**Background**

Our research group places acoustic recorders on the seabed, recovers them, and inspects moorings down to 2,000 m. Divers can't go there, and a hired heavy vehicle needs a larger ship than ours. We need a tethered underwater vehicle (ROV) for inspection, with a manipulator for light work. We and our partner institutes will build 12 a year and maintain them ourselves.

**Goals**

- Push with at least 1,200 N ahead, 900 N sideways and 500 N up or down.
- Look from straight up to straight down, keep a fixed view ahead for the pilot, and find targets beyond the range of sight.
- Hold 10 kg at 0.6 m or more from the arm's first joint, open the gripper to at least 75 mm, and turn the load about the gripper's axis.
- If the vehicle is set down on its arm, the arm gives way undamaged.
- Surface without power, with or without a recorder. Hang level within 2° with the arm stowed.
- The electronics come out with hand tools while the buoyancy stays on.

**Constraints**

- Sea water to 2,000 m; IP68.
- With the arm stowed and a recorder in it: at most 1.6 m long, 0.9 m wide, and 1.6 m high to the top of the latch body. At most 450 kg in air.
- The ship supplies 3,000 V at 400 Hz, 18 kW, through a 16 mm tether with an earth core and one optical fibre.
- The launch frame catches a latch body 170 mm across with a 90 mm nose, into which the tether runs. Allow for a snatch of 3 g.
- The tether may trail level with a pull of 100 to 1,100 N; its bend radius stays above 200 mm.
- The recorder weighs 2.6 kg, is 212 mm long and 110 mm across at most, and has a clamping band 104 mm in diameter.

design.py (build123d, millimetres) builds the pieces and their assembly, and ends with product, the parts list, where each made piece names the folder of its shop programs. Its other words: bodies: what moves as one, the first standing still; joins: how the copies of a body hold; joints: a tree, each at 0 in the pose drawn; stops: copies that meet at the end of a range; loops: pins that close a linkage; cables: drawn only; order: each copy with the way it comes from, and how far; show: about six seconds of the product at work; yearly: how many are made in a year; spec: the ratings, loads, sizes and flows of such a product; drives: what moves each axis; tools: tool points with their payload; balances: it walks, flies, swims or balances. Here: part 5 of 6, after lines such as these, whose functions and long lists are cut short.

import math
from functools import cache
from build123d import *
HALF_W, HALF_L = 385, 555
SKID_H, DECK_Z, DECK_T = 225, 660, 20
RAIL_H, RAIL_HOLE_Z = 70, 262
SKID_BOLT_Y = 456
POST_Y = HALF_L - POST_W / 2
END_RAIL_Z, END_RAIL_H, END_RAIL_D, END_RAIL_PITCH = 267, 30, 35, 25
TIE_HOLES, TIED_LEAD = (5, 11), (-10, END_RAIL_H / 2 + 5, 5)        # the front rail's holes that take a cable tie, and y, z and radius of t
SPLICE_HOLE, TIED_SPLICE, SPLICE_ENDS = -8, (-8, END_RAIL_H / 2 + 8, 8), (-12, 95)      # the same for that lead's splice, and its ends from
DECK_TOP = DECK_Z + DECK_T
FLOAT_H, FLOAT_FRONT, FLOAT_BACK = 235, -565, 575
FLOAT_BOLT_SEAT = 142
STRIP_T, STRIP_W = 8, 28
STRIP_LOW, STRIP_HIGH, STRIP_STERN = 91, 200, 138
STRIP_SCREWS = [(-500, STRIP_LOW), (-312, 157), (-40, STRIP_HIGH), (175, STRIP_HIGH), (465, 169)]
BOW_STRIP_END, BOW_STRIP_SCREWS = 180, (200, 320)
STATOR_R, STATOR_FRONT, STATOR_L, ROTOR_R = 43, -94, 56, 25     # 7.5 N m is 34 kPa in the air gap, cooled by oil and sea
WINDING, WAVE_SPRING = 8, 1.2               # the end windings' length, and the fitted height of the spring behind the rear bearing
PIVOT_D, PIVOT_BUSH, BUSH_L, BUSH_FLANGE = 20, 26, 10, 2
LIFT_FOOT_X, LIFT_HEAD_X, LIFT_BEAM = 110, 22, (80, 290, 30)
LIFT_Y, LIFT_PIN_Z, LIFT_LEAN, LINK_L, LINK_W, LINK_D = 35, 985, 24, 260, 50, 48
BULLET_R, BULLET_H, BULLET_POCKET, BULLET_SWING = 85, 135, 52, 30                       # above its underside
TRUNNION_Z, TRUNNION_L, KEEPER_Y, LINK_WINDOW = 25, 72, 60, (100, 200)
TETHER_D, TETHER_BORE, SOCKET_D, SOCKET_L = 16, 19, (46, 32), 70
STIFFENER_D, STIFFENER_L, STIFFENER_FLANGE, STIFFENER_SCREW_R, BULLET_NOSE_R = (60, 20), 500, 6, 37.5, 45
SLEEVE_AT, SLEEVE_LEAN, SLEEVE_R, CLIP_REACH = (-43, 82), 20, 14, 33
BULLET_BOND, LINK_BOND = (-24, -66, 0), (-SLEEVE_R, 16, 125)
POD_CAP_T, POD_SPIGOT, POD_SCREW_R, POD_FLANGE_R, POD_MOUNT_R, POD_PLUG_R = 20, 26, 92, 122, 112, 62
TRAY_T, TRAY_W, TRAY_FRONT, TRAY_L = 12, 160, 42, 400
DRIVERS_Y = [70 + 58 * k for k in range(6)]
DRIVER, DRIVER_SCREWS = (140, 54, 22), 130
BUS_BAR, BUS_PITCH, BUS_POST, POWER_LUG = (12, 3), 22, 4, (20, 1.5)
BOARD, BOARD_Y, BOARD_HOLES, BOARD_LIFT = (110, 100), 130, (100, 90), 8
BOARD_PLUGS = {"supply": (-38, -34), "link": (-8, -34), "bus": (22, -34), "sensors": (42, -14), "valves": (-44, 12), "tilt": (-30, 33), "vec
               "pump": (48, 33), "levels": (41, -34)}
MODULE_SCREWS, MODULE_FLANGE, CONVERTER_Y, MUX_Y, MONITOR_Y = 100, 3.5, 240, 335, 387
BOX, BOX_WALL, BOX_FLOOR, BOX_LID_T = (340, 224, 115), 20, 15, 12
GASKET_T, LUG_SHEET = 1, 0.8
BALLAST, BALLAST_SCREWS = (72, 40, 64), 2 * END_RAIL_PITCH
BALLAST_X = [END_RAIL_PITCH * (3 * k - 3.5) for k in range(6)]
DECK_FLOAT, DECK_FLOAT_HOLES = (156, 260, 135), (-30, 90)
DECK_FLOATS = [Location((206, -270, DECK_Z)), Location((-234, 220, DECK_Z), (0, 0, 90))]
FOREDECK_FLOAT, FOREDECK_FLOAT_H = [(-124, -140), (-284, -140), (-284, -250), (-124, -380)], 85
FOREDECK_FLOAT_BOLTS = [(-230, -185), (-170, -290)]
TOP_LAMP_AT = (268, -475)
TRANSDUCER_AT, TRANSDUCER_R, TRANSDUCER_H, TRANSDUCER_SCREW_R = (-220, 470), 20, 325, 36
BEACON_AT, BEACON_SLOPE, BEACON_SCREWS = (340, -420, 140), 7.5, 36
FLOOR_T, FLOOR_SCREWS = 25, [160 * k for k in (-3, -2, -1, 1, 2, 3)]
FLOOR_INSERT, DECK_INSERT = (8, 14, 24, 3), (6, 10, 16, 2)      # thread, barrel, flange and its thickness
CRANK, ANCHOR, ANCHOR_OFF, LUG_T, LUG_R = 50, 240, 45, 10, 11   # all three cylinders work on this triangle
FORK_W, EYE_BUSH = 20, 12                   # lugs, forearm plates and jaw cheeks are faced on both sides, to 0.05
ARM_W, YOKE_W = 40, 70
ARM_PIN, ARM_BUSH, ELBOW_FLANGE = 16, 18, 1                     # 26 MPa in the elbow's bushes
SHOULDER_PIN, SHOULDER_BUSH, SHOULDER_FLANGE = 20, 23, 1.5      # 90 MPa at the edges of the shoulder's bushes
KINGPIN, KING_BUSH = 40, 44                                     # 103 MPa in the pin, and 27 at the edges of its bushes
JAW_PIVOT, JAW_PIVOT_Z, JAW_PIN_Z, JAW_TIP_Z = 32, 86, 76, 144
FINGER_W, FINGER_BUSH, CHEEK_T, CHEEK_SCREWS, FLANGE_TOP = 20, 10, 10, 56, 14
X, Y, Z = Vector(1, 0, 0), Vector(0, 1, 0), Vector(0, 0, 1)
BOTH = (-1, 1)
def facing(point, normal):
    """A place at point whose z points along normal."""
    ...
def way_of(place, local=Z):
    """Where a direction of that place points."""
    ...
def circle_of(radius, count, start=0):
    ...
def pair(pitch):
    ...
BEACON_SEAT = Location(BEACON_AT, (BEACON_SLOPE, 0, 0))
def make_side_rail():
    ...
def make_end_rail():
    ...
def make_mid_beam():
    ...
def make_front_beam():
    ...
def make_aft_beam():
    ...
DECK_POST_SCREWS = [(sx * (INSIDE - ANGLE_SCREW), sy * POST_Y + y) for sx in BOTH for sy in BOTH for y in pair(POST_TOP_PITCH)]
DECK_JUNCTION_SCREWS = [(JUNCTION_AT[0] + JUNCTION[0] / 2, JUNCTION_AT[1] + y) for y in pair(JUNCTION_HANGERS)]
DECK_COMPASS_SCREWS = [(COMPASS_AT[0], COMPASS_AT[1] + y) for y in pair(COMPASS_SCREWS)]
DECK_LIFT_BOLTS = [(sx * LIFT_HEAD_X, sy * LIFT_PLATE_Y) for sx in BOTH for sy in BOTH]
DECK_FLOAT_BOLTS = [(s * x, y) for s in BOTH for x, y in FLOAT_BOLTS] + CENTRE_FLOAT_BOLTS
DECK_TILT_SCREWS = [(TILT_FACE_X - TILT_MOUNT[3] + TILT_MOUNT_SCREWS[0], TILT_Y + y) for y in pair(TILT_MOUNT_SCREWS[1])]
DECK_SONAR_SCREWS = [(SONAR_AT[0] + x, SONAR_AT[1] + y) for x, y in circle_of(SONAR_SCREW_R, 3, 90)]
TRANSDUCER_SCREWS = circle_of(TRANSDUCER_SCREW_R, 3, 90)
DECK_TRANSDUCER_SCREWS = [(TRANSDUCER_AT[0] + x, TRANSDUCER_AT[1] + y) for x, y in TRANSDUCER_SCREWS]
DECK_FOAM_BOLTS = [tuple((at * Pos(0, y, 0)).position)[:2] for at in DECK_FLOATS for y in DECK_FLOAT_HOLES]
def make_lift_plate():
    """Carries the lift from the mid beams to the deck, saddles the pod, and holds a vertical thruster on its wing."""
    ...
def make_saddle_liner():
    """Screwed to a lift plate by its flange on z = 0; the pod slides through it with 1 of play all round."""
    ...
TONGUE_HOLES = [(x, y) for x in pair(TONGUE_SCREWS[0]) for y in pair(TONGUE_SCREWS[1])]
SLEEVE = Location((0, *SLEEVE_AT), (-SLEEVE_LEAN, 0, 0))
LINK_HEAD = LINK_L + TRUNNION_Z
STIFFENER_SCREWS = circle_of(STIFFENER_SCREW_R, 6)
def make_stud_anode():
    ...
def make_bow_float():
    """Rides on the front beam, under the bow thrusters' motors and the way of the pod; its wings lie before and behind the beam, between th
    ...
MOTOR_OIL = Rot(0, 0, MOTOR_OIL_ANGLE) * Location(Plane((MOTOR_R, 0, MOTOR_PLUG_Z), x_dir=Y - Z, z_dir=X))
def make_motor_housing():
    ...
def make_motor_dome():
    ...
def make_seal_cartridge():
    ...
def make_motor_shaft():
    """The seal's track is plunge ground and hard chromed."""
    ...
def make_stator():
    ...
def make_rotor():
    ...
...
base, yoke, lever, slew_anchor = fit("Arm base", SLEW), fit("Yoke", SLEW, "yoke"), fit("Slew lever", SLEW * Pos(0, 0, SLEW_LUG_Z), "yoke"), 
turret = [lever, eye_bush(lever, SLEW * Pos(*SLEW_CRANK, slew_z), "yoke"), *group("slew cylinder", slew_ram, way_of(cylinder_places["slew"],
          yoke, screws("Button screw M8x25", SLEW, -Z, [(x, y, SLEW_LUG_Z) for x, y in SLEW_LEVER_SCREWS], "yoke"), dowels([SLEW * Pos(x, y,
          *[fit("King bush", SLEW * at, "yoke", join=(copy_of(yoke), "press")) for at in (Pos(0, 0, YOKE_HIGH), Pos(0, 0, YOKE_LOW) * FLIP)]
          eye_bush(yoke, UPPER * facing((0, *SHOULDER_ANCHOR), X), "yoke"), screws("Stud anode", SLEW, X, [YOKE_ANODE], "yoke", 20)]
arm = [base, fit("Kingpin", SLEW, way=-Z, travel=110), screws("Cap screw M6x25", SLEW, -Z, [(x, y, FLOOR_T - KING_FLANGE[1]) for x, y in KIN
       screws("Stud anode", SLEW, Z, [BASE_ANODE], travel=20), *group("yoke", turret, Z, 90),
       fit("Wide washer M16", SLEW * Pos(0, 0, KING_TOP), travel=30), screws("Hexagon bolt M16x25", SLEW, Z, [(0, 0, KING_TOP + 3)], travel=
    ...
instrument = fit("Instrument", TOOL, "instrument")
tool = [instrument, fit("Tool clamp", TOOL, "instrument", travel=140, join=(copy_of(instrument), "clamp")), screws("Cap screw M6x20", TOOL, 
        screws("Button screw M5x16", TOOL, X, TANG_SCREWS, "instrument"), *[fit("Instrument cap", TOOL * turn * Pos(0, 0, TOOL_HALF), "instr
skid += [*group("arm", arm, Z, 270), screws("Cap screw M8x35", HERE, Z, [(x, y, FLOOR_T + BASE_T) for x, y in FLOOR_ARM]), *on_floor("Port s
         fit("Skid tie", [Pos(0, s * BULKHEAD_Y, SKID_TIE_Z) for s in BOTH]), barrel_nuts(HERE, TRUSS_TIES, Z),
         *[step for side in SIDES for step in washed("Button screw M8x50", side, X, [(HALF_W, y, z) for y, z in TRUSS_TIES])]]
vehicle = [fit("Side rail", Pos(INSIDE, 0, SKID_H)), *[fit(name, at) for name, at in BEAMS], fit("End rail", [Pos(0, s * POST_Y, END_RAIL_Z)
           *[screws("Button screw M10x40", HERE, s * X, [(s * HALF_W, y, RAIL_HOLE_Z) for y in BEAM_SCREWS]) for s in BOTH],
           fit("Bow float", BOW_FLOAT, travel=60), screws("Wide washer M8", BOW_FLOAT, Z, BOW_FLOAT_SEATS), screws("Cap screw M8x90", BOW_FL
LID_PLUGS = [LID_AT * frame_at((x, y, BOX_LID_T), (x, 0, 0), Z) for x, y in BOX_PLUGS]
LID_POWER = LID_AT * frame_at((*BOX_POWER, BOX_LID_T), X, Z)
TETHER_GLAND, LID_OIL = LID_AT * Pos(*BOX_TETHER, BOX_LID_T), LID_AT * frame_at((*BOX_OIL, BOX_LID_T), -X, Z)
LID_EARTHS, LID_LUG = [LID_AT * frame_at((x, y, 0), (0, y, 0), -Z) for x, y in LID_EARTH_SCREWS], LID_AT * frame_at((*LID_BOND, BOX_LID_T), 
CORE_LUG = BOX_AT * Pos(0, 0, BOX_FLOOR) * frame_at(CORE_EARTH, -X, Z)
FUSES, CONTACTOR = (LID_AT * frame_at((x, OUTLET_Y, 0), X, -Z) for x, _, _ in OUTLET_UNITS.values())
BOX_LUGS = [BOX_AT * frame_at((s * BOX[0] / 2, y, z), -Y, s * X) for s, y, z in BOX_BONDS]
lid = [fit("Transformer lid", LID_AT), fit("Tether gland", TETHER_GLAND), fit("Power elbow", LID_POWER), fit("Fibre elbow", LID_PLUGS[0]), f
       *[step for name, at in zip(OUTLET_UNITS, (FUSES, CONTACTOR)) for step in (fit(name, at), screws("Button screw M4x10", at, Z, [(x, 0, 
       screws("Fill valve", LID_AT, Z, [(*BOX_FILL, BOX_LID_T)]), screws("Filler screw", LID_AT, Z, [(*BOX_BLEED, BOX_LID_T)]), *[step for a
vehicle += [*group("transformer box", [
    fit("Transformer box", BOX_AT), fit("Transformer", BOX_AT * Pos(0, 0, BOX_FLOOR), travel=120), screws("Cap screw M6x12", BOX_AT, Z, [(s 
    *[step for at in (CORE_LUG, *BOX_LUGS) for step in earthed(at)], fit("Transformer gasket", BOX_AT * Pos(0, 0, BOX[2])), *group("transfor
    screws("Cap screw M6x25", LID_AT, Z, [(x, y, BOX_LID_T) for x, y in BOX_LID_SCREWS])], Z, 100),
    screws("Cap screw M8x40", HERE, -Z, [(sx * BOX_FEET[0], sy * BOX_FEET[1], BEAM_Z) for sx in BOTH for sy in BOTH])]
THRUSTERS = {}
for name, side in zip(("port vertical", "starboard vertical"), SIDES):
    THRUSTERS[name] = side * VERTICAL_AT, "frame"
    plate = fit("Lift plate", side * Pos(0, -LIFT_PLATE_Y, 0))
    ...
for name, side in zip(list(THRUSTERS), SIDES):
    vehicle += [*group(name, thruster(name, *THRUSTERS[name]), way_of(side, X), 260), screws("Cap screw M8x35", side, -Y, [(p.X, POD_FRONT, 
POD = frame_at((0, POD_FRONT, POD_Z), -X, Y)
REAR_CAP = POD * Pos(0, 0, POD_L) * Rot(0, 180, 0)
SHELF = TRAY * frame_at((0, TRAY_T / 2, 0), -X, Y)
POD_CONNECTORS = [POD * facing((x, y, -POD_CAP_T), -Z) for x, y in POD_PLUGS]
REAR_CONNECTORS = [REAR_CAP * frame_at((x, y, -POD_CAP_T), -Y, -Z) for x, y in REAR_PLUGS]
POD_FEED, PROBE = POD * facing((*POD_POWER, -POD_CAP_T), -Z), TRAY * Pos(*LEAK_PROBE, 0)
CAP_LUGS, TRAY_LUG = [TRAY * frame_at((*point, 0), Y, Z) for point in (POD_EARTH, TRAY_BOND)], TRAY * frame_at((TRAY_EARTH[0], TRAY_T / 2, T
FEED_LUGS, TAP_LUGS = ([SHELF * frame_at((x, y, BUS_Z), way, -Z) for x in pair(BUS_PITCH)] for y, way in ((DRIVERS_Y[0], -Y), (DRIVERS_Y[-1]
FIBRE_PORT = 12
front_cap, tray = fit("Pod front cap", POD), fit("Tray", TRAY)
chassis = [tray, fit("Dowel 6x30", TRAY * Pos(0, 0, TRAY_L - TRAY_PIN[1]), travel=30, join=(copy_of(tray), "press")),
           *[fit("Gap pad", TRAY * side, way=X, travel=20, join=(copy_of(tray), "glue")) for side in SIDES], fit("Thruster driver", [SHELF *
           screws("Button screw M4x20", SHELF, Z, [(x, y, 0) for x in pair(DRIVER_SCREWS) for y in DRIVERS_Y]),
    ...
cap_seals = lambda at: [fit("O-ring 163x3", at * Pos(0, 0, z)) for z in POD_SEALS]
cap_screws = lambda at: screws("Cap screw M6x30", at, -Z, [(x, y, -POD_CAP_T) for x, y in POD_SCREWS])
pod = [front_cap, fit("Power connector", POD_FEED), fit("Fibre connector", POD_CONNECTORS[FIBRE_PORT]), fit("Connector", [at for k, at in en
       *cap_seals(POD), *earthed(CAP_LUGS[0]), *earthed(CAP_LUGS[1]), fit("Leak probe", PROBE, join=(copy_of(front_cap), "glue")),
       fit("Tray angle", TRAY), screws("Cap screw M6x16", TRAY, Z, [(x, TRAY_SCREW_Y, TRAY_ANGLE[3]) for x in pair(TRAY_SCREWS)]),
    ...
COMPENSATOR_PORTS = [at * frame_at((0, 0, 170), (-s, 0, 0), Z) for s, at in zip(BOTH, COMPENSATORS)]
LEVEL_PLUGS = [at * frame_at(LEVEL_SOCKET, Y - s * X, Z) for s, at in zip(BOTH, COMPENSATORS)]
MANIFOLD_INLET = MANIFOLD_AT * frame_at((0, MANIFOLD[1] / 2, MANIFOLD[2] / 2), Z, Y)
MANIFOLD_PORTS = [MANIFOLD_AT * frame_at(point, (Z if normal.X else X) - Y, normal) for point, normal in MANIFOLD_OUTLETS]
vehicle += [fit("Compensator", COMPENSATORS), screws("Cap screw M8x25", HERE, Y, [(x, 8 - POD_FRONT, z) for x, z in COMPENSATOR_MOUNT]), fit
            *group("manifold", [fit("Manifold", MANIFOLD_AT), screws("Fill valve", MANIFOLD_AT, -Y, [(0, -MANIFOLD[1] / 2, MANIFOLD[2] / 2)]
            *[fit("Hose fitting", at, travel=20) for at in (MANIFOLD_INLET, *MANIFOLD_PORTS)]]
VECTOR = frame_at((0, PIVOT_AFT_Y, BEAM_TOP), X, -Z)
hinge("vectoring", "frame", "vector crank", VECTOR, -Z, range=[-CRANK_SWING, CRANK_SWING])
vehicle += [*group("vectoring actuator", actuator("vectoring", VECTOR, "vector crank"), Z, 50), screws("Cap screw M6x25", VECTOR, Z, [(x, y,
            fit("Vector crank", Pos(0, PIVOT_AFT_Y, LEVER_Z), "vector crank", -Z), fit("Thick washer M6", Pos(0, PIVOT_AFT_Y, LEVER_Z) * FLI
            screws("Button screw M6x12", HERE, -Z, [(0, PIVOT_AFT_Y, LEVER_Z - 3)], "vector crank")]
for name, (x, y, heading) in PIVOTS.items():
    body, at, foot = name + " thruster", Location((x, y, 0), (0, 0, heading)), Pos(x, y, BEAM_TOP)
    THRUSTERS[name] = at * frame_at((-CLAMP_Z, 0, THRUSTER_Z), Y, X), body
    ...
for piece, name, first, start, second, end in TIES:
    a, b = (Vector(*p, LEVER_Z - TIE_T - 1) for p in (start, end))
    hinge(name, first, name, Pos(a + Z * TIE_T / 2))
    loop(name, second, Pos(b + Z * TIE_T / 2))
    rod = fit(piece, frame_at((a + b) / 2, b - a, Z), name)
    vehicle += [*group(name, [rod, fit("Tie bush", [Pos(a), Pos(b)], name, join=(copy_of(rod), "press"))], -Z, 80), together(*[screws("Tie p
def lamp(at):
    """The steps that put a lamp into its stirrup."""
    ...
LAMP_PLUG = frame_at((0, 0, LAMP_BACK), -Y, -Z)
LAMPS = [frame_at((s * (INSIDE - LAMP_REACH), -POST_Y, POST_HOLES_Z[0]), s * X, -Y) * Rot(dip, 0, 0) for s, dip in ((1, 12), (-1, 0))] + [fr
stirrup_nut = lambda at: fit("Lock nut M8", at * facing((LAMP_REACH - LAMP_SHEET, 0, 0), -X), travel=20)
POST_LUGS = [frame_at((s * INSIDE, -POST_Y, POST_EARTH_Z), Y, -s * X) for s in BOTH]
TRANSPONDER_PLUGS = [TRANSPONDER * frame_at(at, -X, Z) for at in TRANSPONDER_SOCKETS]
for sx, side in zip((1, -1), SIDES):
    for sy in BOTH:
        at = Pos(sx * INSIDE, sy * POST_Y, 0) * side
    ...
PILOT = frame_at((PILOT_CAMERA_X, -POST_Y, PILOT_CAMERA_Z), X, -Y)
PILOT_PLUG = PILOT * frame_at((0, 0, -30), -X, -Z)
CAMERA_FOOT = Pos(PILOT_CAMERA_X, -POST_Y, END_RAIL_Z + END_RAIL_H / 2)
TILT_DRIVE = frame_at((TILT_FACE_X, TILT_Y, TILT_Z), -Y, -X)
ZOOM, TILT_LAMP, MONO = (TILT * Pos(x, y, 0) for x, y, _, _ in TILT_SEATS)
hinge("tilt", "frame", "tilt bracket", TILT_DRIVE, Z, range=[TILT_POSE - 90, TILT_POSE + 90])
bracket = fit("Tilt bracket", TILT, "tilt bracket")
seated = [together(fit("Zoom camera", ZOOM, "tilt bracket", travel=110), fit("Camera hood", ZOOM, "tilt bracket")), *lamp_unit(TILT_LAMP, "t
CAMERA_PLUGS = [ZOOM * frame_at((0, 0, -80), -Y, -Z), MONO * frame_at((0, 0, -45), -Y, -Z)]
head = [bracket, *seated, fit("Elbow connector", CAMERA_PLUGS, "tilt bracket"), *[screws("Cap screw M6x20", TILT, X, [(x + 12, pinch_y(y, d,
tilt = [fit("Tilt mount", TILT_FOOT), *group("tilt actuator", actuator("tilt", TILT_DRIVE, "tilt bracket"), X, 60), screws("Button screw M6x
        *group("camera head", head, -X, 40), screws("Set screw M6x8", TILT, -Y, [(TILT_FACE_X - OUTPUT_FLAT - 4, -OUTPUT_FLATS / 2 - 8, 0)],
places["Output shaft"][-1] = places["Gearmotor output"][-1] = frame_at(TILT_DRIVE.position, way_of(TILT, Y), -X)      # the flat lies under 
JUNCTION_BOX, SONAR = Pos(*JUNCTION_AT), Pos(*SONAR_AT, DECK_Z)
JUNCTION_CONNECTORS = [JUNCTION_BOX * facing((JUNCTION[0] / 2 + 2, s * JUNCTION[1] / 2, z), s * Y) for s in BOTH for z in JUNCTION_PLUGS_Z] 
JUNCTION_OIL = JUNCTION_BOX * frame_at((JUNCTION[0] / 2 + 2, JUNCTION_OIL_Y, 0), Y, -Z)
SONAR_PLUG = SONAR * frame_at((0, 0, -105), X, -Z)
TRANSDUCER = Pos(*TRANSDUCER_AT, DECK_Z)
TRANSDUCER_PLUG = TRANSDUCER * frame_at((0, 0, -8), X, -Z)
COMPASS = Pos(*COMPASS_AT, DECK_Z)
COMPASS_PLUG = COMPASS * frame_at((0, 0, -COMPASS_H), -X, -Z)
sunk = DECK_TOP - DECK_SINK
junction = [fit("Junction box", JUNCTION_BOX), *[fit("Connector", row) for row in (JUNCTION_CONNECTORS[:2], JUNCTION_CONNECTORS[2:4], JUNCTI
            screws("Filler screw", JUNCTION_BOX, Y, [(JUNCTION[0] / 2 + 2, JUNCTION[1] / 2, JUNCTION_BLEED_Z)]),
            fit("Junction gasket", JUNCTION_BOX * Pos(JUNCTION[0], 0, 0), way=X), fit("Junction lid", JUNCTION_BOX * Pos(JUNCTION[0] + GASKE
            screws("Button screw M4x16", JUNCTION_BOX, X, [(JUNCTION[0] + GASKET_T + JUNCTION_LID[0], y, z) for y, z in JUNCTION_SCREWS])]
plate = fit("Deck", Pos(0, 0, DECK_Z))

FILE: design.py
deck = [plate, fit("Deck insert", [Pos(x, y, DECK_TOP) for x, y in DECK_SONAR_SCREWS + DECK_TRANSDUCER_SCREWS], travel=30, join=(copy_of(plate), "press")),
        *group("tilt unit", tilt, Z, 120), *washed("Button screw M8x30", HERE, -Z, [(x, y, DECK_Z) for x, y in DECK_TILT_SCREWS]), *group("junction box", junction, -Z, 40),
        fit("Lamp bracket", LAMPS[2], way=-X), *washed("Button screw M8x30", HERE, Z, [(*TOP_LAMP_AT, sunk)]), stirrup_nut(LAMPS[2]), *lamp(LAMPS[2]),
        *group("compass", [fit("Compass", COMPASS), fit("Elbow connector", COMPASS_PLUG)], -Z, 40), *washed("Button screw M8x25", HERE, Z, [(x, y, sunk) for x, y in DECK_JUNCTION_SCREWS + DECK_COMPASS_SCREWS]),
        together(fit("Sonar", SONAR, way=-Z, travel=220), fit("Sonar head", SONAR)), screws("Button screw M6x25", HERE, -Z, [(x, y, DECK_Z - 8) for x, y in DECK_SONAR_SCREWS]), fit("Elbow connector", SONAR_PLUG),
        fit("Transducer", TRANSDUCER, way=-Z, travel=TRANSDUCER_H + 10), screws("Button screw M6x25", TRANSDUCER, -Z, [(x, y, -8) for x, y in TRANSDUCER_SCREWS]), fit("Elbow connector", TRANSDUCER_PLUG),
        *under_deck("Deck float", DECK_FLOATS, DECK_FLOAT[2], "Cap screw M8x160", DECK_FOAM_BOLTS), *under_deck("Foredeck float", Pos(0, 0, DECK_Z), FOREDECK_FLOAT_H, "Cap screw M8x110", FOREDECK_FLOAT_BOLTS)]
vehicle += [*group("deck", deck, Z, 220), *washed("Button screw M8x25", HERE, Z, [(x, y, sunk) for x, y in DECK_POST_SCREWS])]

# The pod goes in from the bow, and comes out that way once the pilot camera is off
vehicle += [*group("pod", pod, -Y, 680), screws("Cap screw M8x35", POD, -Z, [(x, y, -POD_CAP_T) for x, y in circle_of(POD_MOUNT_R, 4, 45)]),
            *group("pilot camera", [fit("Camera post", CAMERA_FOOT), fit("Pilot camera", PILOT, way=Y), fit("Elbow connector", PILOT_PLUG)], Z, 50), fit("Lock nut M8", CAMERA_FOOT * Pos(0, 0, -END_RAIL_H) * FLIP, travel=20)]

# Lift fitting and float
LIFT_PIN, FLOAT = Pos(0, LIFT_Y, LIFT_PIN_Z), Pos(0, 0, DECK_TOP)
LINK = LIFT_PIN * Rot(-LIFT_LEAN, 0, 0)
BULLET = LINK * Pos(0, 0, LINK_L)
BULLET_LUG, LINK_LUG = BULLET * frame_at(BULLET_BOND, -Y, -Z), LINK * frame_at(LINK_BOND, -Y, -X)
hinge("lift link", "frame", "lift link", LIFT_PIN, X, range=[0, 2 * LIFT_LEAN], holds_by="load")
hinge("bullet", "lift link", "bullet", LINK * Pos(0, 0, LINK_HEAD), Y, range=[-BULLET_SWING, BULLET_SWING], holds_by="load")
vehicle += [fit("Deck spacer", [Pos(x, y, DECK_Z) for x, y in DECK_LIFT_BOLTS]), *group("lift beam", [fit("Lift beam", FLOAT), fit("Lift tongue", LIFT_PIN), screws("Cap screw M10x40", FLOAT, -Z, [(x, LIFT_Y + y, 11) for x, y in TONGUE_HOLES])], Z, 40),
            screws("Cap screw M12x75", FLOAT, Z, [(x, y, LIFT_BEAM[2]) for x, y in DECK_LIFT_BOLTS]),
            *[fit(name + " float", FLOAT, travel=360) for name in ("Centre", "Port", "Starboard")],
            fit("Wide washer M10", [FLOAT * Pos(x, y, FLOAT_BOLT_SEAT) for x, y in DECK_FLOAT_BOLTS], travel=110),
            screws("Cap screw M10x180", FLOAT, Z, [(x, y, FLOAT_BOLT_SEAT + 2.5) for x, y in DECK_FLOAT_BOLTS], travel=290),
            *[fit(piece, Pos(x, y, DECK_Z - below) * FLIP, travel=17 - below) for x, y in DECK_FLOAT_BOLTS for piece, below in (("Wide washer M10", 0), ("Lock nut M10", 2.5))]]
for s in BOTH:
    vehicle += [fit("Side strip", FLOAT * frame_at((s * (HALF_W + STRIP_T / 2) - STRIP_T / 2, 0, 0), Y, X), way=s * Z),
                screws("Strip screw", FLOAT, s * X, [(s * (HALF_W + STRIP_T), y, z) for y, z in STRIP_SCREWS])]
for turn, s, y, z in ((HERE, 1, FLOAT_FRONT, STRIP_LOW), (Rot(0, 180, 0), -1, FLOAT_FRONT, STRIP_LOW), (FLIP, 1, FLOAT_BACK, STRIP_STERN), (HALF_TURN, -1, FLOAT_BACK, STRIP_STERN)):
    at = FLOAT * Pos(s * HALF_W, y, z) * turn
    vehicle += [fit("Corner strip", at, way=-Y), screws("Strip screw", at, -Y, [(x - HALF_W, -STRIP_T, 0) for x in BOW_STRIP_SCREWS])]
BEACON = FLOAT * BEACON_SEAT
# Stiffener, bullet, link and sleeve are threaded on the tether before its plug is moulded on, and stay with it: the lift pin and the plug part it from the vehicle
bullet = fit("Bullet", BULLET, "bullet")
termination = [bullet, {"put": fit("Tether cone", BULLET * Pos(0, 0, BULLET_POCKET), "bullet", join=(copy_of(bullet), "glue"))["put"], "in_place": "poured"},
               fit("Bend stiffener", BULLET * Pos(0, 0, BULLET_H), "bullet"), screws("Button screw M6x16", BULLET, Z, [(x, y, BULLET_H + STIFFENER_FLANGE) for x, y in STIFFENER_SCREWS], "bullet"), fit("Lift link", LINK, "lift link", -Z),
               *[fit("Trunnion", BULLET * frame_at((0, s * BULLET_R, TRUNNION_Z), Z, s * Y), "bullet") for s in BOTH], screws("Cap screw M6x30", BULLET, -Z, [(0, s * KEEPER_Y, 0) for s in BOTH], "bullet"),
               *group("tether sleeve", [fit("Tether sleeve", LINK * SLEEVE, "lift link"), fit("Tether clip", LINK * SLEEVE, "lift link", join=("Tether sleeve-1", "clamp"))], X, 60),
               screws("Button screw M6x10", LINK * SLEEVE, X, [(SLEEVE_R + 1, CLIP_REACH, 0)], "lift link"), *earthed(BULLET_LUG, "bullet"), *earthed(LINK_LUG, "lift link")]
vehicle += [fit("Beacon", BEACON), screws("Beacon screw", BEACON, Z, [(-4, y, 3) for y in pair(BEACON_SCREWS)]), *group("termination", termination, way_of(LINK), 80),
            fit("Lift pin", LINK * facing((-LINK_W / 2, 0, 0), -X), "lift link"), fit("Lock nut M16", LINK * facing((LINK_W / 2, 0, 0), X), "lift link")]
vehicle += [fit("Ballast", [Pos(x, POST_Y - END_RAIL_D / 2, END_RAIL_Z) for x in BALLAST_X], way=-Z),
            screws("Cap screw M8x50", HERE, Y, [(x + dx, POST_Y + END_RAIL_D / 2, END_RAIL_Z) for x in BALLAST_X for dx in pair(BALLAST_SCREWS)])]
SPLICE_TIE, *CABLE_TIES = [Pos(END_RAIL_PITCH * (k + 0.5), -POST_Y, END_RAIL_Z) for k in (SPLICE_HOLE, *TIE_HOLES)]
SPLICE = SPLICE_TIE * facing((0, *TIED_SPLICE[:2]), X)
vehicle += [fit("Lead splice", SPLICE, way=-Z, travel=30, join=("Splice tie-1", "tie")),
            *[{"put": fit(tie, where, join=("End rail-1", "tie"))["put"], "in_place": "tied"} for tie, where in (("Splice tie", SPLICE_TIE), ("Cable tie", CABLE_TIES))]]

# Every screw in a metal thread goes in with thread locker, unless it has a lock nut
order = [*skid, *group("vehicle", vehicle, Z, 120), *[screws(piece, side, X, [(HALF_W + out, s * SKID_BOLT_Y, RAIL_HOLE_Z) for s in BOTH]) for side in SIDES for piece, out in (("Washer M12", 0), ("Hexagon bolt M12x35", 2.5))],
         *group("instrument", tool, way_of(WRIST, -X), 60)]
joints.append({"name": "instrument", "type": "slide", "on": "hand", "moves": "instrument", "at": listed(point_of(WRIST, 0, 0, JAW_TIP_Z - 10)), "axis": listed(way_of(WRIST, -X)), "range": [0, 60], "loose": True})


# ---------------------------------------------------------------- cables and hoses; a stop is (body, point, direction)

def stop(at, point, direction, body="frame"):
    return body, point_of(at, *point), way_of(at, direction)


def plug(at, length=PLUG_L):
    return stop(at, (0, 0, length), Z)


def bent(at, body="frame", size=ELBOW_PLUG):
    return stop(at, (size[1], 0, size[0]), X, body)


def port(at, body="frame"):
    return stop(at, (FITTING[1], 0, FITTING[0]), X, body)


def pins(at, body="frame", depth=ELBOW_STUD):
    """The back of a bulkhead connector."""
    return stop(at, (0, 0, -depth), -Z, body)


def valve(k):
    return stop(VALVES, (*VALVE_PORTS[k], 96), Z)


def lane(k):
    """The arm's hoses run in two layers over the skid ties, and out under the bow float's wing."""
    return [stop(HERE, (-122 - 9 * (k % 5), y, 225 + 9 * (k // 5)), -Y) for y in (160, -195)]


def ram(name, k):
    return port(cylinder_ports[name][k], name + " barrel")


def motor(name):
    at, body = THRUSTERS[name]
    return bent(at * MOTOR_PLUG, body)


def motor_oil(name):
    at, body = THRUSTERS[name]
    return port(at * MOTOR_OIL, body)


def lug(at, body="frame"):
    return stop(at, (13, 0, LUG_SHEET / 2), X, body)


def power_lug(at):
    return stop(at, (POWER_LUG[0], 0, POWER_LUG[1] / 2), X)


def driver(k, x):
    return stop(SHELF, (x, DRIVERS_Y[k], -TRAY_T - DRIVER[2]), -Z)


def header(name, aside=0):
    x, y = BOARD_PLUGS[name]
    return stop(SHELF, (x + aside, BOARD_Y + y, BOARD_LIFT + 1.6), Z)


def lead(d, finish, start, end, *way):
    """Start and end look out of their plugs. The way is made of stops, points on the frame, and (body, x, y, z)."""
    stops = [start, *[p if isinstance(p[1], Vector) else (p[0], Vector(p[1:]), None) if len(p) == 4 else ("frame", Vector(p), None) for p in way], (*end[:2], -end[2])]
    smooth = lambda k: ((stops[k + 1][1] - stops[k][1]).normalized() + (stops[k][1] - stops[k - 1][1]).normalized()).normalized()
    return {"d": d, "finish": finish, "through": [[body, listed(point), listed(smooth(k) if direction is None else direction)] for k, (body, point, direction) in enumerate(stops)]}


SHEATH, BLUE_SHEATH, HOSE, RED, SIGNAL, FIBRE, EARTH = "black rubber", "#1468f0 rubber", "#1c1c1e rubber", "red plastic", "grey plastic", "yellow plastic", "green plastic"
POD_OUT, POD_IN = [plug(at) for at in POD_CONNECTORS], [pins(at, depth=STUD) for at in POD_CONNECTORS]
POD_MOUTH, REAR_MOUTH = ([pins(at, depth=POD_CAP_T + POD_SPIGOT) for at in cap] for cap in (POD_CONNECTORS, REAR_CONNECTORS))
JUNCTION_OUT = [plug(at) for at in JUNCTION_CONNECTORS]
TIED = [stop(at, (0, *TIED_LEAD[:2]), X) for at in CABLE_TIES]

# Rails
#   3000 V 400 Hz, 3.5 A: from the surface cabinet, which has the fuses, the tether's insulation monitor and the contactor that the latching stop button opens, down the tether to the transformer
#   320 V DC, 56 A, unearthed: from the transformer's rectifier; 36 A to the pod, 53 A at peak, on two cores of 10 mm2 and the bus bars (six fused drivers and the fused converter)
#   320 V DC, 10 A, the tool outlet: from the rectifier through a fuse and a contact in each pole, inside the transformer box; 5 A to the pump
#   120 V, 2 x 4.2 A, unearthed: from the converter's dimmers, by the junction box, to the four lamps. The pod's insulation monitor watches this rail and the 320 V, and the cabinet trips on its word
#   24 V, 12 A: from the converter to the control board, which has a fuse for each lead that leaves the pod; 24 V, 1 A: from the converter to the multiplexer alone, so that a flooded plug can't cut the link
#   earth: the tether's earth core to a screw of its own in the transformer lid; from there to the core, the box and the bow posts with their anodes, and through the pod's feed to front cap and tray;
#          the other leads carry it on to their housings
# Loads
#   six thrusters, 5.2 A rated and 8 A peak, with their Hall sensors: a driver each, on the board's RS485 bus through its isolated port, so no more than 24 V reaches the board
#   tilt and vectoring motors, 1.3 A rated and 1.9 A peak, with their potentiometers: an H-bridge and an analogue input each on the board
#   five valves, 0.8 A each: the valve pack's own driver, on an RS485 line of its own; they centre, and thrust goes to zero, when the link is lost
#   pump: its contactor's coil, 0.13 A, hangs on a fused switch of the board; it is off at power-up, and drops at the pilot's word, on an earth fault and when the link is lost
#   level of each compensator: an analogue input of the board, which warns the pilot at half stroke
#   cameras and sonar, 1.2 A: switched by the board; compass and transponder, 0.5 A: from the board by the junction box; video and serial lines by the multiplexer to the tether's fibre
#   dimmers, insulation monitor and depth sensor (steps of 5 cm): on the bus; leak probe: an analogue input of the board
cables = [
    lead(TETHER_D, SHEATH, stop(BULLET, (0, 0, BULLET_H + STIFFENER_L + 40), -Z, "bullet"), stop(TETHER_GLAND, (0, 0, 55), Z), stop(BULLET, (0, 0, BULLET_POCKET), -Z, "bullet"), stop(LINK, (0, 0, LINK_WINDOW[1]), -Z, "lift link"),
         *[stop(LINK * SLEEVE, (0, 0, z), -Z, "lift link") for z in (14, -110)], (-16, -103, 879), (-69, -85, 661)),  # tether
    lead(3, SHEATH, lug(BULLET_LUG, "bullet"), lug(LINK_LUG, "lift link"), stop(LINK, (-26, -112, 200), -Z, "lift link")),  # bonds the bullet to the link
    # From the transformer box
    lead(15, SHEATH, bent(LID_POWER, size=POWER_ELBOW), plug(POD_FEED, POWER_PLUG_L), (225, -80, 430), (85, -280, 510)),  # power to the pod
    lead(6, FIBRE, bent(LID_PLUGS[0]), POD_OUT[FIBRE_PORT], (155, -240, 480)),  # fibre

    lead(10, SHEATH, bent(LID_PLUGS[1]), bent(PUMP_PLUG), (215, 130, 385), (80, 340, 255)),  # pump
    lead(4, SHEATH, lug(LID_LUG), lug(BOX_LUGS[0]), (-190, 10, 378)),  # earth of the box
    lead(5, SHEATH, lug(BOX_LUGS[1]), lug(POST_LUGS[0]), (-195, -105, 310), (-220, -145, 320), (-345, -210, 300), (-335, -475, 310)),  # and on to the anodes
    lead(5, SHEATH, lug(BOX_LUGS[2]), lug(POST_LUGS[1]), (195, -105, 320), (225, -160, 325), (340, -210, 295), (310, -470, 305)),
    # Thrusters; each bow lead hangs in a wide loop that swings with its motor
    *[lead(11, SHEATH, POD_OUT[k], motor(f"{side} bow"), (s * 10, -320, 405), (f"{side} bow thruster", s * 40, -455, 440)) for k, side, s in ((8, "port", 1), (9, "starboard", -1))],
    lead(11, SHEATH, POD_OUT[6], motor("port vertical"), (300, -165, 500), (325, -20, 375)),
    lead(11, SHEATH, POD_OUT[11], motor("starboard vertical"), (-205, -210, 305)),
    lead(11, SHEATH, POD_OUT[7], motor("port stern"), (115, -265, 400), (180, 75, 335), (55, 460, 385)),
    lead(11, SHEATH, POD_OUT[10], motor("starboard stern"), (-105, -250, 410), (-190, 25, 305), (-60, 470, 410)),
    # From the pod
    lead(12, SHEATH, POD_OUT[5], JUNCTION_OUT[1], (120, -405, 550), (275, -415, 580)),  # junction box
    lead(8, SHEATH, bent(CAMERA_PLUGS[0], "tilt bracket"), POD_OUT[2], (-60, -340, 640), (-45, -305, 600)),  # zoom camera
    lead(8, SHEATH, bent(CAMERA_PLUGS[1], "tilt bracket"), POD_OUT[3], ("tilt bracket", 100, -315, 765), (25, -465, 495), (65, -420, 460), (115, -370, 490)),  # low-light camera
    lead(8, SHEATH, POD_OUT[4], bent(TILT_DRIVE * ACTUATOR_PLUG), (145, -435, 595), (255, -450, 560), (315, -390, 595)),  # tilt
    lead(9, SHEATH, POD_OUT[1], bent(SONAR_PLUG), (-60, -425, 555)),  # sonar
    lead(8, BLUE_SHEATH, bent(PILOT_PLUG), POD_OUT[0], (-225, -510, 295), (-330, -465, 380), (-200, -435, 545)),  # pilot camera
    lead(8, SHEATH, POD_OUT[14], bent(VECTOR * ACTUATOR_PLUG), (-125, -215, 420), (-140, 300, 465), (-45, 475, 495)),  # vectoring
    lead(8, SHEATH, POD_OUT[13], bent(VALVE_PLUG), (-20, -250, 475), (-210, -75, 350), (-130, 305, 240), (-90, 430, 180)),  # valve pack
    lead(7, SHEATH, bent(REAR_CONNECTORS[0]), bent(LID_PLUGS[2]), (-100, 335, 460), (-185, 135, 435)),  # the pump's contactor
    lead(7, SHEATH, bent(REAR_CONNECTORS[1]), bent(LEVEL_PLUGS[0]), (-70, 375, 480)),  # oil level of the transformer
    lead(7, SHEATH, bent(REAR_CONNECTORS[2]), bent(LEVEL_PLUGS[1]), (75, 355, 470)),  # oil level of the thrusters
    # From the junction box
    lead(10, BLUE_SHEATH, bent(LAMPS[1] * LAMP_PLUG), stop(SPLICE, (0, 0, SPLICE_ENDS[0]), -Z), (-355, -365, 640), (-325, -490, 340)),  # starboard lamp, to its splice
    lead(10, BLUE_SHEATH, stop(SPLICE, (0, 0, SPLICE_ENDS[1]), Z), JUNCTION_OUT[6], stop(CAMERA_FOOT, (0, -24, 9), X), *TIED, (350, -470, 295), (350, -330, 295), (345, -145, 315), (350, -30, 370)),  # and on
    lead(10, SHEATH, bent(LAMPS[0] * LAMP_PLUG), JUNCTION_OUT[4], (340, -410, 325), (355, -325, 300), (290, -180, 320)),  # port lamp
    lead(9, SHEATH, bent(LAMPS[2] * LAMP_PLUG), JUNCTION_OUT[0], (355, -390, 590)),  # top lamp
    lead(9, BLUE_SHEATH, bent(TILT_LAMP * LAMP_PLUG, "tilt bracket"), JUNCTION_OUT[5], (40, -325, 655), (175, -435, 595), (275, -430, 555), (330, -270, 510), (360, -105, 380)),  # tilting lamp
    lead(7, SHEATH, JUNCTION_OUT[3], bent(COMPASS_PLUG), (235, 360, 625)),  # compass
    lead(7, SHEATH, JUNCTION_OUT[2], bent(TRANSPONDER_PLUGS[0]), (225, 405, 645)),  # transponder
    lead(7, SHEATH, bent(TRANSPONDER_PLUGS[1]), bent(TRANSDUCER_PLUG), (120, 515, 605)),  # and on to its transducer
    # Oil: compensators, pump, and the hoses of the arm
    lead(7, HOSE, port(COMPENSATOR_PORTS[0]), port(LID_OIL), (-170, 205, 390)),
    lead(7, HOSE, port(COMPENSATOR_PORTS[1]), port(MANIFOLD_INLET), (125, 375, 365)),
    lead(6, HOSE, port(MANIFOLD_PORTS[3]), port(JUNCTION_OIL), (140, 260, 370)),
    lead(6, HOSE, port(MANIFOLD_PORTS[6]), motor_oil("port bow"), (125, 310, 310), (200, -70, 330), (170, -375, 310), (205, -490, 395)),
    lead(6, HOSE, port(MANIFOLD_PORTS[0]), motor_oil("starboard bow"), (-60, 220, 295), (-180, 115, 320), (-200, -15, 320), (-205, -110, 295), (-170, -255, 305), (-130, -330, 335), (-80, -380, 405)),
    lead(6, HOSE, port(MANIFOLD_PORTS[7]), motor_oil("port vertical"), (210, 175, 325)),
    lead(6, HOSE, port(MANIFOLD_PORTS[1]), motor_oil("starboard vertical"), (-135, 225, 295), (-195, 25, 375)),
    lead(6, HOSE, port(MANIFOLD_PORTS[5]), motor_oil("port stern"), (80, 395, 395)),
    lead(6, HOSE, port(MANIFOLD_PORTS[2]), motor_oil("starboard stern"), (70, 390, 410), (-145, 540, 420)),
    lead(6, HOSE, port(MANIFOLD_PORTS[8]), port(VECTOR * ACTUATOR_OIL), (100, 365, 340), (40, 445, 405)),
    lead(6, HOSE, port(MANIFOLD_PORTS[4]), port(TILT_DRIVE * ACTUATOR_OIL), (120, 370, 315), (205, 205, 325), (245, 100, 350), (275, 55, 320), (320, -80, 400), (330, -200, 510), (320, -285, 550), (300, -375, 650)),
    lead(8, HOSE, port(PUMP_OUTLETS[0]), valve(10), (95, 485, 190), (-90, 485, 200)),  # pressure
    lead(8, HOSE, port(PUMP_OUTLETS[1]), valve(11), (30, 505, 220), (-115, 525, 195)),  # return
    lead(7, HOSE, valve(8), ram("slew", 0), (-120, 435, 205), (-120, 330, 215), *lane(0), (-105, -255, 165), (-85, -310, 105), (-40, -345, 85)),
    lead(7, HOSE, valve(9), ram("slew", 1), (-150, 490, 215), (-130, 350, 215), *lane(1), (-110, -355, 195), (-120, -355, 105)),
    lead(7, HOSE, valve(2), ram("elbow", 0), (-230, 440, 205), (-150, 310, 210), *lane(2), ("yoke", -160, -325, 205)),
    lead(7, HOSE, valve(1), ram("shoulder", 0), (-270, 470, 200), (-165, 315, 205), *lane(3), ("yoke", -140, -305, 170), ("yoke", -195, -300, 230)),
    lead(7, HOSE, valve(0), ram("shoulder", 1), (-280, 425, 210), (-170, 300, 210), *lane(4), ("yoke", -150, -230, 220)),
    lead(7, HOSE, valve(6), port(WRIST_PORTS[0], "forearm"), (-150, 445, 195), (-105, 330, 210), *lane(5), ("yoke", -130, -355, 165), ("upper arm", -160, -505, 70), ("upper arm", -230, -555, 40), ("upper arm", -300, -630, 95), ("forearm", -265, -760, 95)),
    lead(7, HOSE, valve(7), port(WRIST_PORTS[1], "forearm"), (-205, 475, 190), (-125, 300, 225), *lane(6), ("yoke", -140, -315, 180), ("yoke", -155, -440, 95), ("upper arm", -210, -535, 50), ("upper arm", -300, -665, 60), ("forearm", -270, -775, 110), ("upper arm", -235, -590, 65)),
    lead(7, HOSE, valve(3), ram("elbow", 1), (-255, 430, 210), (-145, 330, 225), *lane(7), ("yoke", -135, -340, 215)),
    lead(7, HOSE, valve(4), port(WRIST_PORTS[2], "forearm"), (-215, 450, 200), (-150, 325, 215), *lane(8), ("yoke", -165, -315, 210), ("yoke", -295, -435, 165), ("upper arm", -270, -575, 135), ("forearm", -285, -730, 120)),
    lead(7, HOSE, valve(5), port(WRIST_PORTS[3], "forearm"), (-225, 520, 195), (-170, 325, 220), *lane(9), ("yoke", -135, -260, 190), ("yoke", -250, -320, 200), ("upper arm", -275, -470, 135), ("upper arm", -300, -685, 115), ("forearm", -275, -750, 105)),
    # Inside the pod
    lead(5, RED, POD_IN[6], driver(0, 50), POD_MOUTH[6], (50, -60, 474)),
    lead(5, RED, POD_IN[11], driver(1, -48), POD_MOUTH[11], (-48, -6, 468)),
    lead(5, RED, POD_IN[7], driver(2, 38), POD_MOUTH[7], (38, 46, 460)),
    lead(5, RED, POD_IN[10], driver(3, -38), POD_MOUTH[10], (-38, 104, 460)),
    lead(5, RED, POD_IN[8], driver(4, 28), POD_MOUTH[8], (22, 20, 456), (26, 170, 460)),
    lead(5, RED, POD_IN[9], driver(5, -28), POD_MOUTH[9], (-22, 40, 456), (-26, 228, 462)),
    *[lead(6, RED, pins(POD_FEED * Pos(x, 0, 0), depth=POWER_STUD + 8), power_lug(at), pins(POD_FEED * Pos(x, 0, 0), depth=POD_CAP_T + POD_SPIGOT)) for x, at in zip(pair(8), FEED_LUGS)],  # 320 V to the bus bars
    lead(3, RED, power_lug(TAP_LUGS[0]), stop(SHELF, (-BUS_PITCH / 2, CONVERTER_Y + 35, 40), Z), (-12, 286, 504), (-14, 292, 546), (-28, 234, 582)),  # and on to the converter
    lead(3, RED, power_lug(TAP_LUGS[1]), stop(SHELF, (BUS_PITCH / 2, CONVERTER_Y + 35, 40), Z), (12, 286, 504), (14, 292, 546), (28, 234, 582)),
    lead(3, RED, stop(SHELF, (-35, CONVERTER_Y + 35, 40), Z), stop(SHELF, (-35, MONITOR_Y, 24), Z), (-35, 220, 584)),  # both rails and the bus to the insulation monitor
    lead(2, RED, stop(SHELF, (35, CONVERTER_Y + 35, 40), Z), stop(SHELF, (35, MUX_Y + 20, 30), Z), (35, 204, 580)),  # 24 V to the multiplexer
    lead(4, RED, POD_IN[5], stop(SHELF, (30, CONVERTER_Y - 35, 40), Z), POD_MOUTH[5], (30, 42, 592)),  # lamps
    lead(2, FIBRE, POD_IN[FIBRE_PORT], stop(SHELF, (30, MUX_Y - 20, 30), Z), POD_MOUTH[FIBRE_PORT], (36, -32, 556), (24, 90, 586)),
    lead(3, SIGNAL, POD_IN[3], stop(SHELF, (15, MUX_Y - 20, 30), Z), POD_MOUTH[3], (16, 50, 596)),
    lead(3, SIGNAL, POD_IN[2], stop(SHELF, (0, MUX_Y - 20, 30), Z), POD_MOUTH[2], (-8, 38, 596)),
    lead(3, SIGNAL, POD_IN[0], stop(SHELF, (-15, MUX_Y - 20, 30), Z), POD_MOUTH[0], (-40, 64, 588)),
    lead(3, SIGNAL, POD_IN[4], header("tilt"), POD_MOUTH[4], (-14, 22, 580)),
    lead(3, SIGNAL, POD_IN[1], header("switched"), POD_MOUTH[1], (18, 26, 574)),
    lead(3, SIGNAL, POD_IN[14], header("vectoring"), POD_MOUTH[14], (-26, -10, 574)),
    lead(3, SIGNAL, POD_IN[13], header("valves"), POD_MOUTH[13], (-40, -76, 528), (-38, 6, 572)),
    lead(2, SIGNAL, header("bus", 3), stop(SHELF, (55, DRIVERS_Y[0] - DRIVER[1] / 2, -24), -Y), (40, -80, 546)),  # bus to the drivers
    *[lead(2, SIGNAL, *[stop(SHELF, (62, y, -TRAY_T - DRIVER[2]), -Z) for y in (a + 18, b - 18)], stop(SHELF, (62, (a + b) / 2, -TRAY_T - DRIVER[2] - 11), Y)) for a, b in zip(DRIVERS_Y, DRIVERS_Y[1:])],  # and from each to the next
    lead(2, SIGNAL, header("bus", -3), stop(SHELF, (0, CONVERTER_Y - 35, 40), Z), (6, 50, 580)),  # bus to the dimmers
    lead(2, RED, header("switched", 3), pins(POD_CONNECTORS[2] * Pos(3.5, 0, 0), depth=STUD), (28, 6, 570), (-12, -90, 580)),  # 24 V to the cameras
    lead(2, RED, header("switched", -3), pins(POD_CONNECTORS[3] * Pos(3.5, 0, 0), depth=STUD), (10, 8, 554)),
    lead(2, RED, header("switched", 1), pins(POD_CONNECTORS[0] * Pos(3.5, 0, 0), depth=STUD), (10, 30, 566), (-56, -90, 540)),
    lead(2, RED, header("switched", 6), pins(POD_CONNECTORS[5] * Pos(-3.5, 0, 0), depth=STUD), (54, 10, 556), (56, -90, 540)),  # and to compass and transponder
    lead(2, SIGNAL, pins(POD_CONNECTORS[1] * Pos(3.5, 0, 0), depth=STUD), stop(SHELF, (-20, MUX_Y, 30), Z), (-40, 60, 582)),  # serial line of the sonar
    lead(2, SIGNAL, pins(POD_CONNECTORS[5] * Pos(3.5, 0, 0), depth=STUD), stop(SHELF, (20, MUX_Y, 30), Z), (28, 16, 574)),  # serial lines of compass and transponder
    lead(1.5, SIGNAL, stop(PROBE, (0, 0, 4), Z), header("sensors", 3), (46, -64, 536)),  # leak probe
    lead(2.5, EARTH, pins(POD_FEED * Pos(0, 6, 0), depth=POWER_STUD + 8), lug(CAP_LUGS[0]), pins(POD_FEED * Pos(0, 6, 0), depth=POD_CAP_T + POD_SPIGOT), (12, -98, 504)),  # earth
    lead(2.5, EARTH, lug(CAP_LUGS[1]), lug(TRAY_LUG), (-42, -76, 528)),
    lead(1.5, EARTH, stop(SHELF, (-20, MONITOR_Y, 24), Z), lug(TRAY_LUG), (-54, 226, 566), (-56, 40, 548), (-62, -56, 558)),
    lead(3, RED, stop(SHELF, (-30, CONVERTER_Y - 35, 40), Z), header("supply"), (-30, 38, 592)),
    lead(3, SIGNAL, stop(SHELF, (-30, MUX_Y - 20, 30), Z), header("link"), (-10, 90, 582)),
    lead(3, SIGNAL, stop(REAR_CAP, (0, 40, 9 - POD_CAP_T), Z), header("sensors"), (32, 158, 570)),  # depth sensor
    lead(2, RED, pins(REAR_CONNECTORS[0]), header("pump"), REAR_MOUTH[0], (-58, 134, 548)),  # to the pump's contactor
    lead(2, SIGNAL, pins(REAR_CONNECTORS[1]), header("levels", 3), REAR_MOUTH[1], (-30, 58, 566)),  # levels
    lead(2, SIGNAL, pins(REAR_CONNECTORS[2]), header("levels", -3), REAR_MOUTH[2], (28, 30, 562)),
    # Inside the transformer box, the thrusters and the actuators
    *[lead(6, RED, pins(at, depth=depth), stop(at, (0, 0, BOX_FLOOR + 60 - BOX[2] - GASKET_T - BOX_LID_T), Z)) for at, depth in ((TETHER_GLAND, 11), (LID_POWER, POWER_STUD))],
    lead(4, RED, stop(FUSES, (-20, 0, BOX[2] + GASKET_T - BOX_FLOOR - 60), -Z), stop(FUSES, (-20, 0, 22), Z)),  # rectifier to the outlet's fuses
    lead(4, RED, stop(FUSES, (30, 0, 16), X), stop(CONTACTOR, (-30, 0, 16), -X)),  # to its contactor
    lead(4, RED, stop(CONTACTOR, (30, 0, 24), X), pins(LID_PLUGS[1])),  # and to the pump's connector
    lead(2, SIGNAL, pins(LID_PLUGS[2]), stop(CONTACTOR, (-30, -8, 28), -X), (-120, 38, 380), (-96, 68, 370)),  # the contactor's coil
    lead(2.5, EARTH, pins(TETHER_GLAND * Pos(0, 7, 0), depth=11), lug(LID_EARTHS[0]), (-124, -54, 382)),
    lead(2.5, EARTH, lug(LID_EARTHS[1]), lug(CORE_LUG), (-138, 56, 370)),
    lead(2, FIBRE, pins(TETHER_GLAND * Pos(7, 0, 0), depth=11), pins(LID_PLUGS[0]), (-95, -75, 372), (100, -75, 372)),
    *[lead(2.5, RED, pins(at * MOTOR_PLUG, body), stop(at, (0, 32, STATOR_FRONT - STATOR_L - WINDING), -Z, body)) for at, body in THRUSTERS.values()],
    *[lead(4, SIGNAL, pins(at * ACTUATOR_PLUG), stop(at, (0, 0, -128), -Z)) for at in (VECTOR, TILT_DRIVE)],
]


def copies(piece, shape):
    return [at * shape for at in places[piece]]


if __name__ == "__main__":
    assembly = Compound(children=[
        *copies("Skid floor", make_skid_floor()),  # Skid floor
        *copies("Bulkhead", make_bulkhead()),  # Bulkhead
        *copies("Truss", make_truss()),  # Truss
        *copies("Washer M8", sleeve(8.4, 16, 1.6)),  # Washer M8

        *copies("Floor insert", flanged_insert(FLOOR_INSERT, FLOOR_T)),  # Floor insert
        *copies("Barrel nut", make_barrel_nut()),  # Barrel nut
        *copies("Button screw M8x50", button_screw(8, 50)),  # Button screw M8x50
        *copies("Skid link", make_skid_link()),  # Skid link
        *copies("Button screw M8x30", button_screw(8, 30)),  # Button screw M8x30
        *copies("Pump unit", make_pump_unit()),  # Pump unit
        *copies("Elbow connector", make_elbow_connector()),  # Elbow connector
        *copies("Hose fitting", make_hose_fitting()),  # Hose fitting
        *copies("Cap screw M8x30", cap_screw(8, 30)),  # Cap screw M8x30
        *copies("Valve pack", make_valve_pack()),  # Valve pack
        *copies("Mid skid float", make_mid_skid_float()),  # Mid skid float
        *copies("Wide washer M8", sleeve(8.4, 24, 2)),  # Wide washer M8
        *copies("Cap screw M8x110", cap_screw(8, 110)),  # Cap screw M8x110
        *copies("Stern skid float", make_stern_skid_float()),  # Stern skid float
        *copies("Skid tie", make_skid_tie()),  # Skid tie
        *copies("Barrel", make_barrel()),  # Barrel
        *copies("Gland", make_gland()),  # Gland
        *copies("Piston rod", make_piston_rod()),  # Piston rod
        *copies("Piston", make_piston()),  # Piston
        *copies("O-ring 16x2", o_ring(16, 2)),  # O-ring 16x2
        *copies("O-ring 7.5x1.5", o_ring(7.5, 1.5)),  # O-ring 7.5x1.5
        *copies("O-ring 17x1.5", o_ring(17, 1.5)),  # O-ring 17x1.5
        *copies("O-ring 10x2", o_ring(10, 2)),  # O-ring 10x2
        *copies("Wiper", lip_seal(10, 16, 4)),  # Wiper
        *copies("Thin nut M10", make_thin_nut_m10()),  # Thin nut M10
        *copies("Clevis", make_clevis()),  # Clevis
        *copies("Fork pin", clip_pin(10, FORK_W, 8, 1)),  # Fork pin
        *copies("Fork clip", open_clip(8, 16, 1, 6.6)),  # Fork clip
        *copies("Wrist spindle", make_wrist_spindle()),  # Wrist spindle
        *copies("Jaw rod", make_jaw_rod()),  # Jaw rod
        *copies("Jaw piston", make_jaw_piston()),  # Jaw piston
        *copies("Jaw cheek", make_jaw_cheek()),  # Jaw cheek
        *copies("Finger", make_finger()),  # Finger
        *copies("Finger bush", plain_bush(8, FINGER_BUSH, FINGER_W)),  # Finger bush
        *copies("Rotary seal", make_rotary_seal()),  # Rotary seal
        *copies("Dowel 10x20", dowel(10, 20)),  # Dowel 10x20
        *copies("Cap screw M5x16", cap_screw(5, 16)),  # Cap screw M5x16
        *copies("Finger pin", clip_pin(8, JAW_W, 6, 0.7)),  # Finger pin
        *copies("Finger clip", open_clip(6, 12, 0.7, 5)),  # Finger clip
        *copies("Wrist block", make_wrist_block()),  # Wrist block
        *copies("Forearm plate", make_forearm_plate()),  # Forearm plate
        *copies("Wrist motor", make_wrist_motor()),  # Wrist motor
        *copies("Wrist motor shaft", make_wrist_motor_shaft()),  # Wrist motor shaft
        *copies("Wrist bush", make_wrist_bush()),  # Wrist bush
        *copies("Stud anode", make_stud_anode()),  # Stud anode
        *copies("Spindle ring", open_clip(37.5, 48, 1.75, 5)),  # Spindle ring
        *copies("Oil plug", set_screw(6, 8)),  # Oil plug
        *copies("Cap screw M6x20", cap_screw(6, 20)),  # Cap screw M6x20
        *copies("Button screw M8x12", button_screw(8, 12)),  # Button screw M8x12
        *copies("Eye bush", plain_bush(10, EYE_BUSH, LUG_T)),  # Eye bush
        *copies("Button screw M8x25", button_screw(8, 25)),  # Button screw M8x25
        *copies("Upper arm", make_upper_arm()),  # Upper arm
        *copies("Elbow anchor", make_elbow_anchor()),  # Elbow anchor
        *copies("Arm bush", collar_bush(ARM_PIN, ARM_BUSH, 17, 24, ELBOW_FLANGE)),  # Arm bush
        *copies("Shoulder bush", collar_bush(SHOULDER_PIN, SHOULDER_BUSH, 16.5, 30, SHOULDER_FLANGE)),  # Shoulder bush
        *copies("Elbow pin", shoulder_screw(ARM_PIN, 120, 12, 18, 24, 11)),  # Elbow pin
        *copies("Lock nut M12", lock_nut(12)),  # Lock nut M12
        *copies("Dowel 8x20", dowel(8, 20)),  # Dowel 8x20
        *copies("Arm base", make_arm_base()),  # Arm base
        *copies("Yoke", make_yoke()),  # Yoke
        *copies("Slew lever", make_slew_lever()),  # Slew lever
        *copies("Slew anchor", make_slew_anchor()),  # Slew anchor
        *copies("King bush", collar_bush(KINGPIN, KING_BUSH, 30, 52, BUSH_FLANGE)),  # King bush
        *copies("Kingpin", make_kingpin()),  # Kingpin
        *copies("Wide washer M10", sleeve(10.5, 30, 2.5)),  # Wide washer M10
        *copies("Wide washer M16", sleeve(17, 50, 3)),  # Wide washer M16
        *copies("Hexagon bolt M16x25", hexagon_head(16, 25, 24, 10)),  # Hexagon bolt M16x25
        *copies("Shoulder pin", shoulder_screw(SHOULDER_PIN, YOKE_W, 16, 22, 30, 14)),  # Shoulder pin
        *copies("Instrument", make_instrument()),  # Instrument
        *copies("Tool clamp", make_tool_clamp()),  # Tool clamp
        *copies("Instrument cap", make_instrument_cap()),  # Instrument cap
        *copies("Cap screw M8x35", cap_screw(8, 35)),  # Cap screw M8x35
        *copies("Port skid float", make_port_skid_float()),  # Port skid float
        *copies("Arm bay float", make_arm_bay_float()),  # Arm bay float
        *copies("Yoke bay float", make_yoke_bay_float()),  # Yoke bay float
        *copies("Front beam", make_front_beam()),  # Front beam
        *copies("Mid beam", make_mid_beam()),  # Mid beam
        *copies("Aft beam", make_aft_beam()),  # Aft beam
        *copies("Side rail", make_side_rail()),  # Side rail
        *copies("End rail", make_end_rail()),  # End rail
        *copies("Button screw M10x40", button_screw(10, 40)),  # Button screw M10x40
        *copies("Bow float", make_bow_float()),  # Bow float
        *copies("Cap screw M8x90", cap_screw(8, 90)),  # Cap screw M8x90
        *copies("Transformer box", make_transformer_box()),  # Transformer box
        *copies("Transformer", make_transformer()),  # Transformer
        *copies("Cap screw M6x12", cap_screw(6, 12)),  # Cap screw M6x12
        *copies("Transformer gasket", make_transformer_gasket()),  # Transformer gasket
        *copies("Transformer lid", make_transformer_lid()),  # Transformer lid
        *copies("Outlet fuses", outlet_unit("Outlet fuses")),  # Outlet fuses
        *copies("Outlet contactor", outlet_unit("Outlet contactor")),  # Outlet contactor
        *copies("Earth lug", make_earth_lug()),  # Earth lug
        *copies("Button screw M4x6", button_screw(4, 6)),  # Button screw M4x6
        *copies("Cap screw M6x25", cap_screw(6, 25)),  # Cap screw M6x25
        *copies("Tether gland", make_tether_gland()),  # Tether gland
        *copies("Power elbow", make_power_elbow()),  # Power elbow
        *copies("Fibre elbow", make_elbow_connector()),  # Fibre elbow
        *copies("Fill valve", make_fill_valve()),  # Fill valve
        *copies("Cap screw M8x40", cap_screw(8, 40)),  # Cap screw M8x40
        *copies("Lift plate", make_lift_plate()),  # Lift plate
        *copies("Saddle liner", make_saddle_liner()),  # Saddle liner
        *copies("Cap screw M12x50", cap_screw(12, 50)),  # Cap screw M12x50
        *copies("Motor housing", make_motor_housing()),  # Motor housing
        *copies("Motor shaft", make_motor_shaft()),  # Motor shaft
        *copies("Motor dome", make_motor_dome()),  # Motor dome
        *copies("Seal cartridge", make_seal_cartridge()),  # Seal cartridge
        *copies("Stator", make_stator()),  # Stator
        *copies("Rotor", make_rotor()),  # Rotor
        *copies("Thruster clamp", make_thruster_clamp()),  # Thruster clamp
        *copies("Bearing 6202 outer ring", sleeve(21.5, 35, 11)),  # Bearing 6202 outer ring
        *copies("Bearing 6202 inner ring", sleeve(15, 21.4, 11)),  # Bearing 6202 inner ring
        *copies("Bearing 6002 outer ring", sleeve(20.5, 32, 9)),  # Bearing 6002 outer ring
        *copies("Bearing 6002 inner ring", sleeve(15, 20.4, 9)),  # Bearing 6002 inner ring
        *copies("Shaft clip", open_clip(12, 23, 1.3, 10)),  # Shaft clip
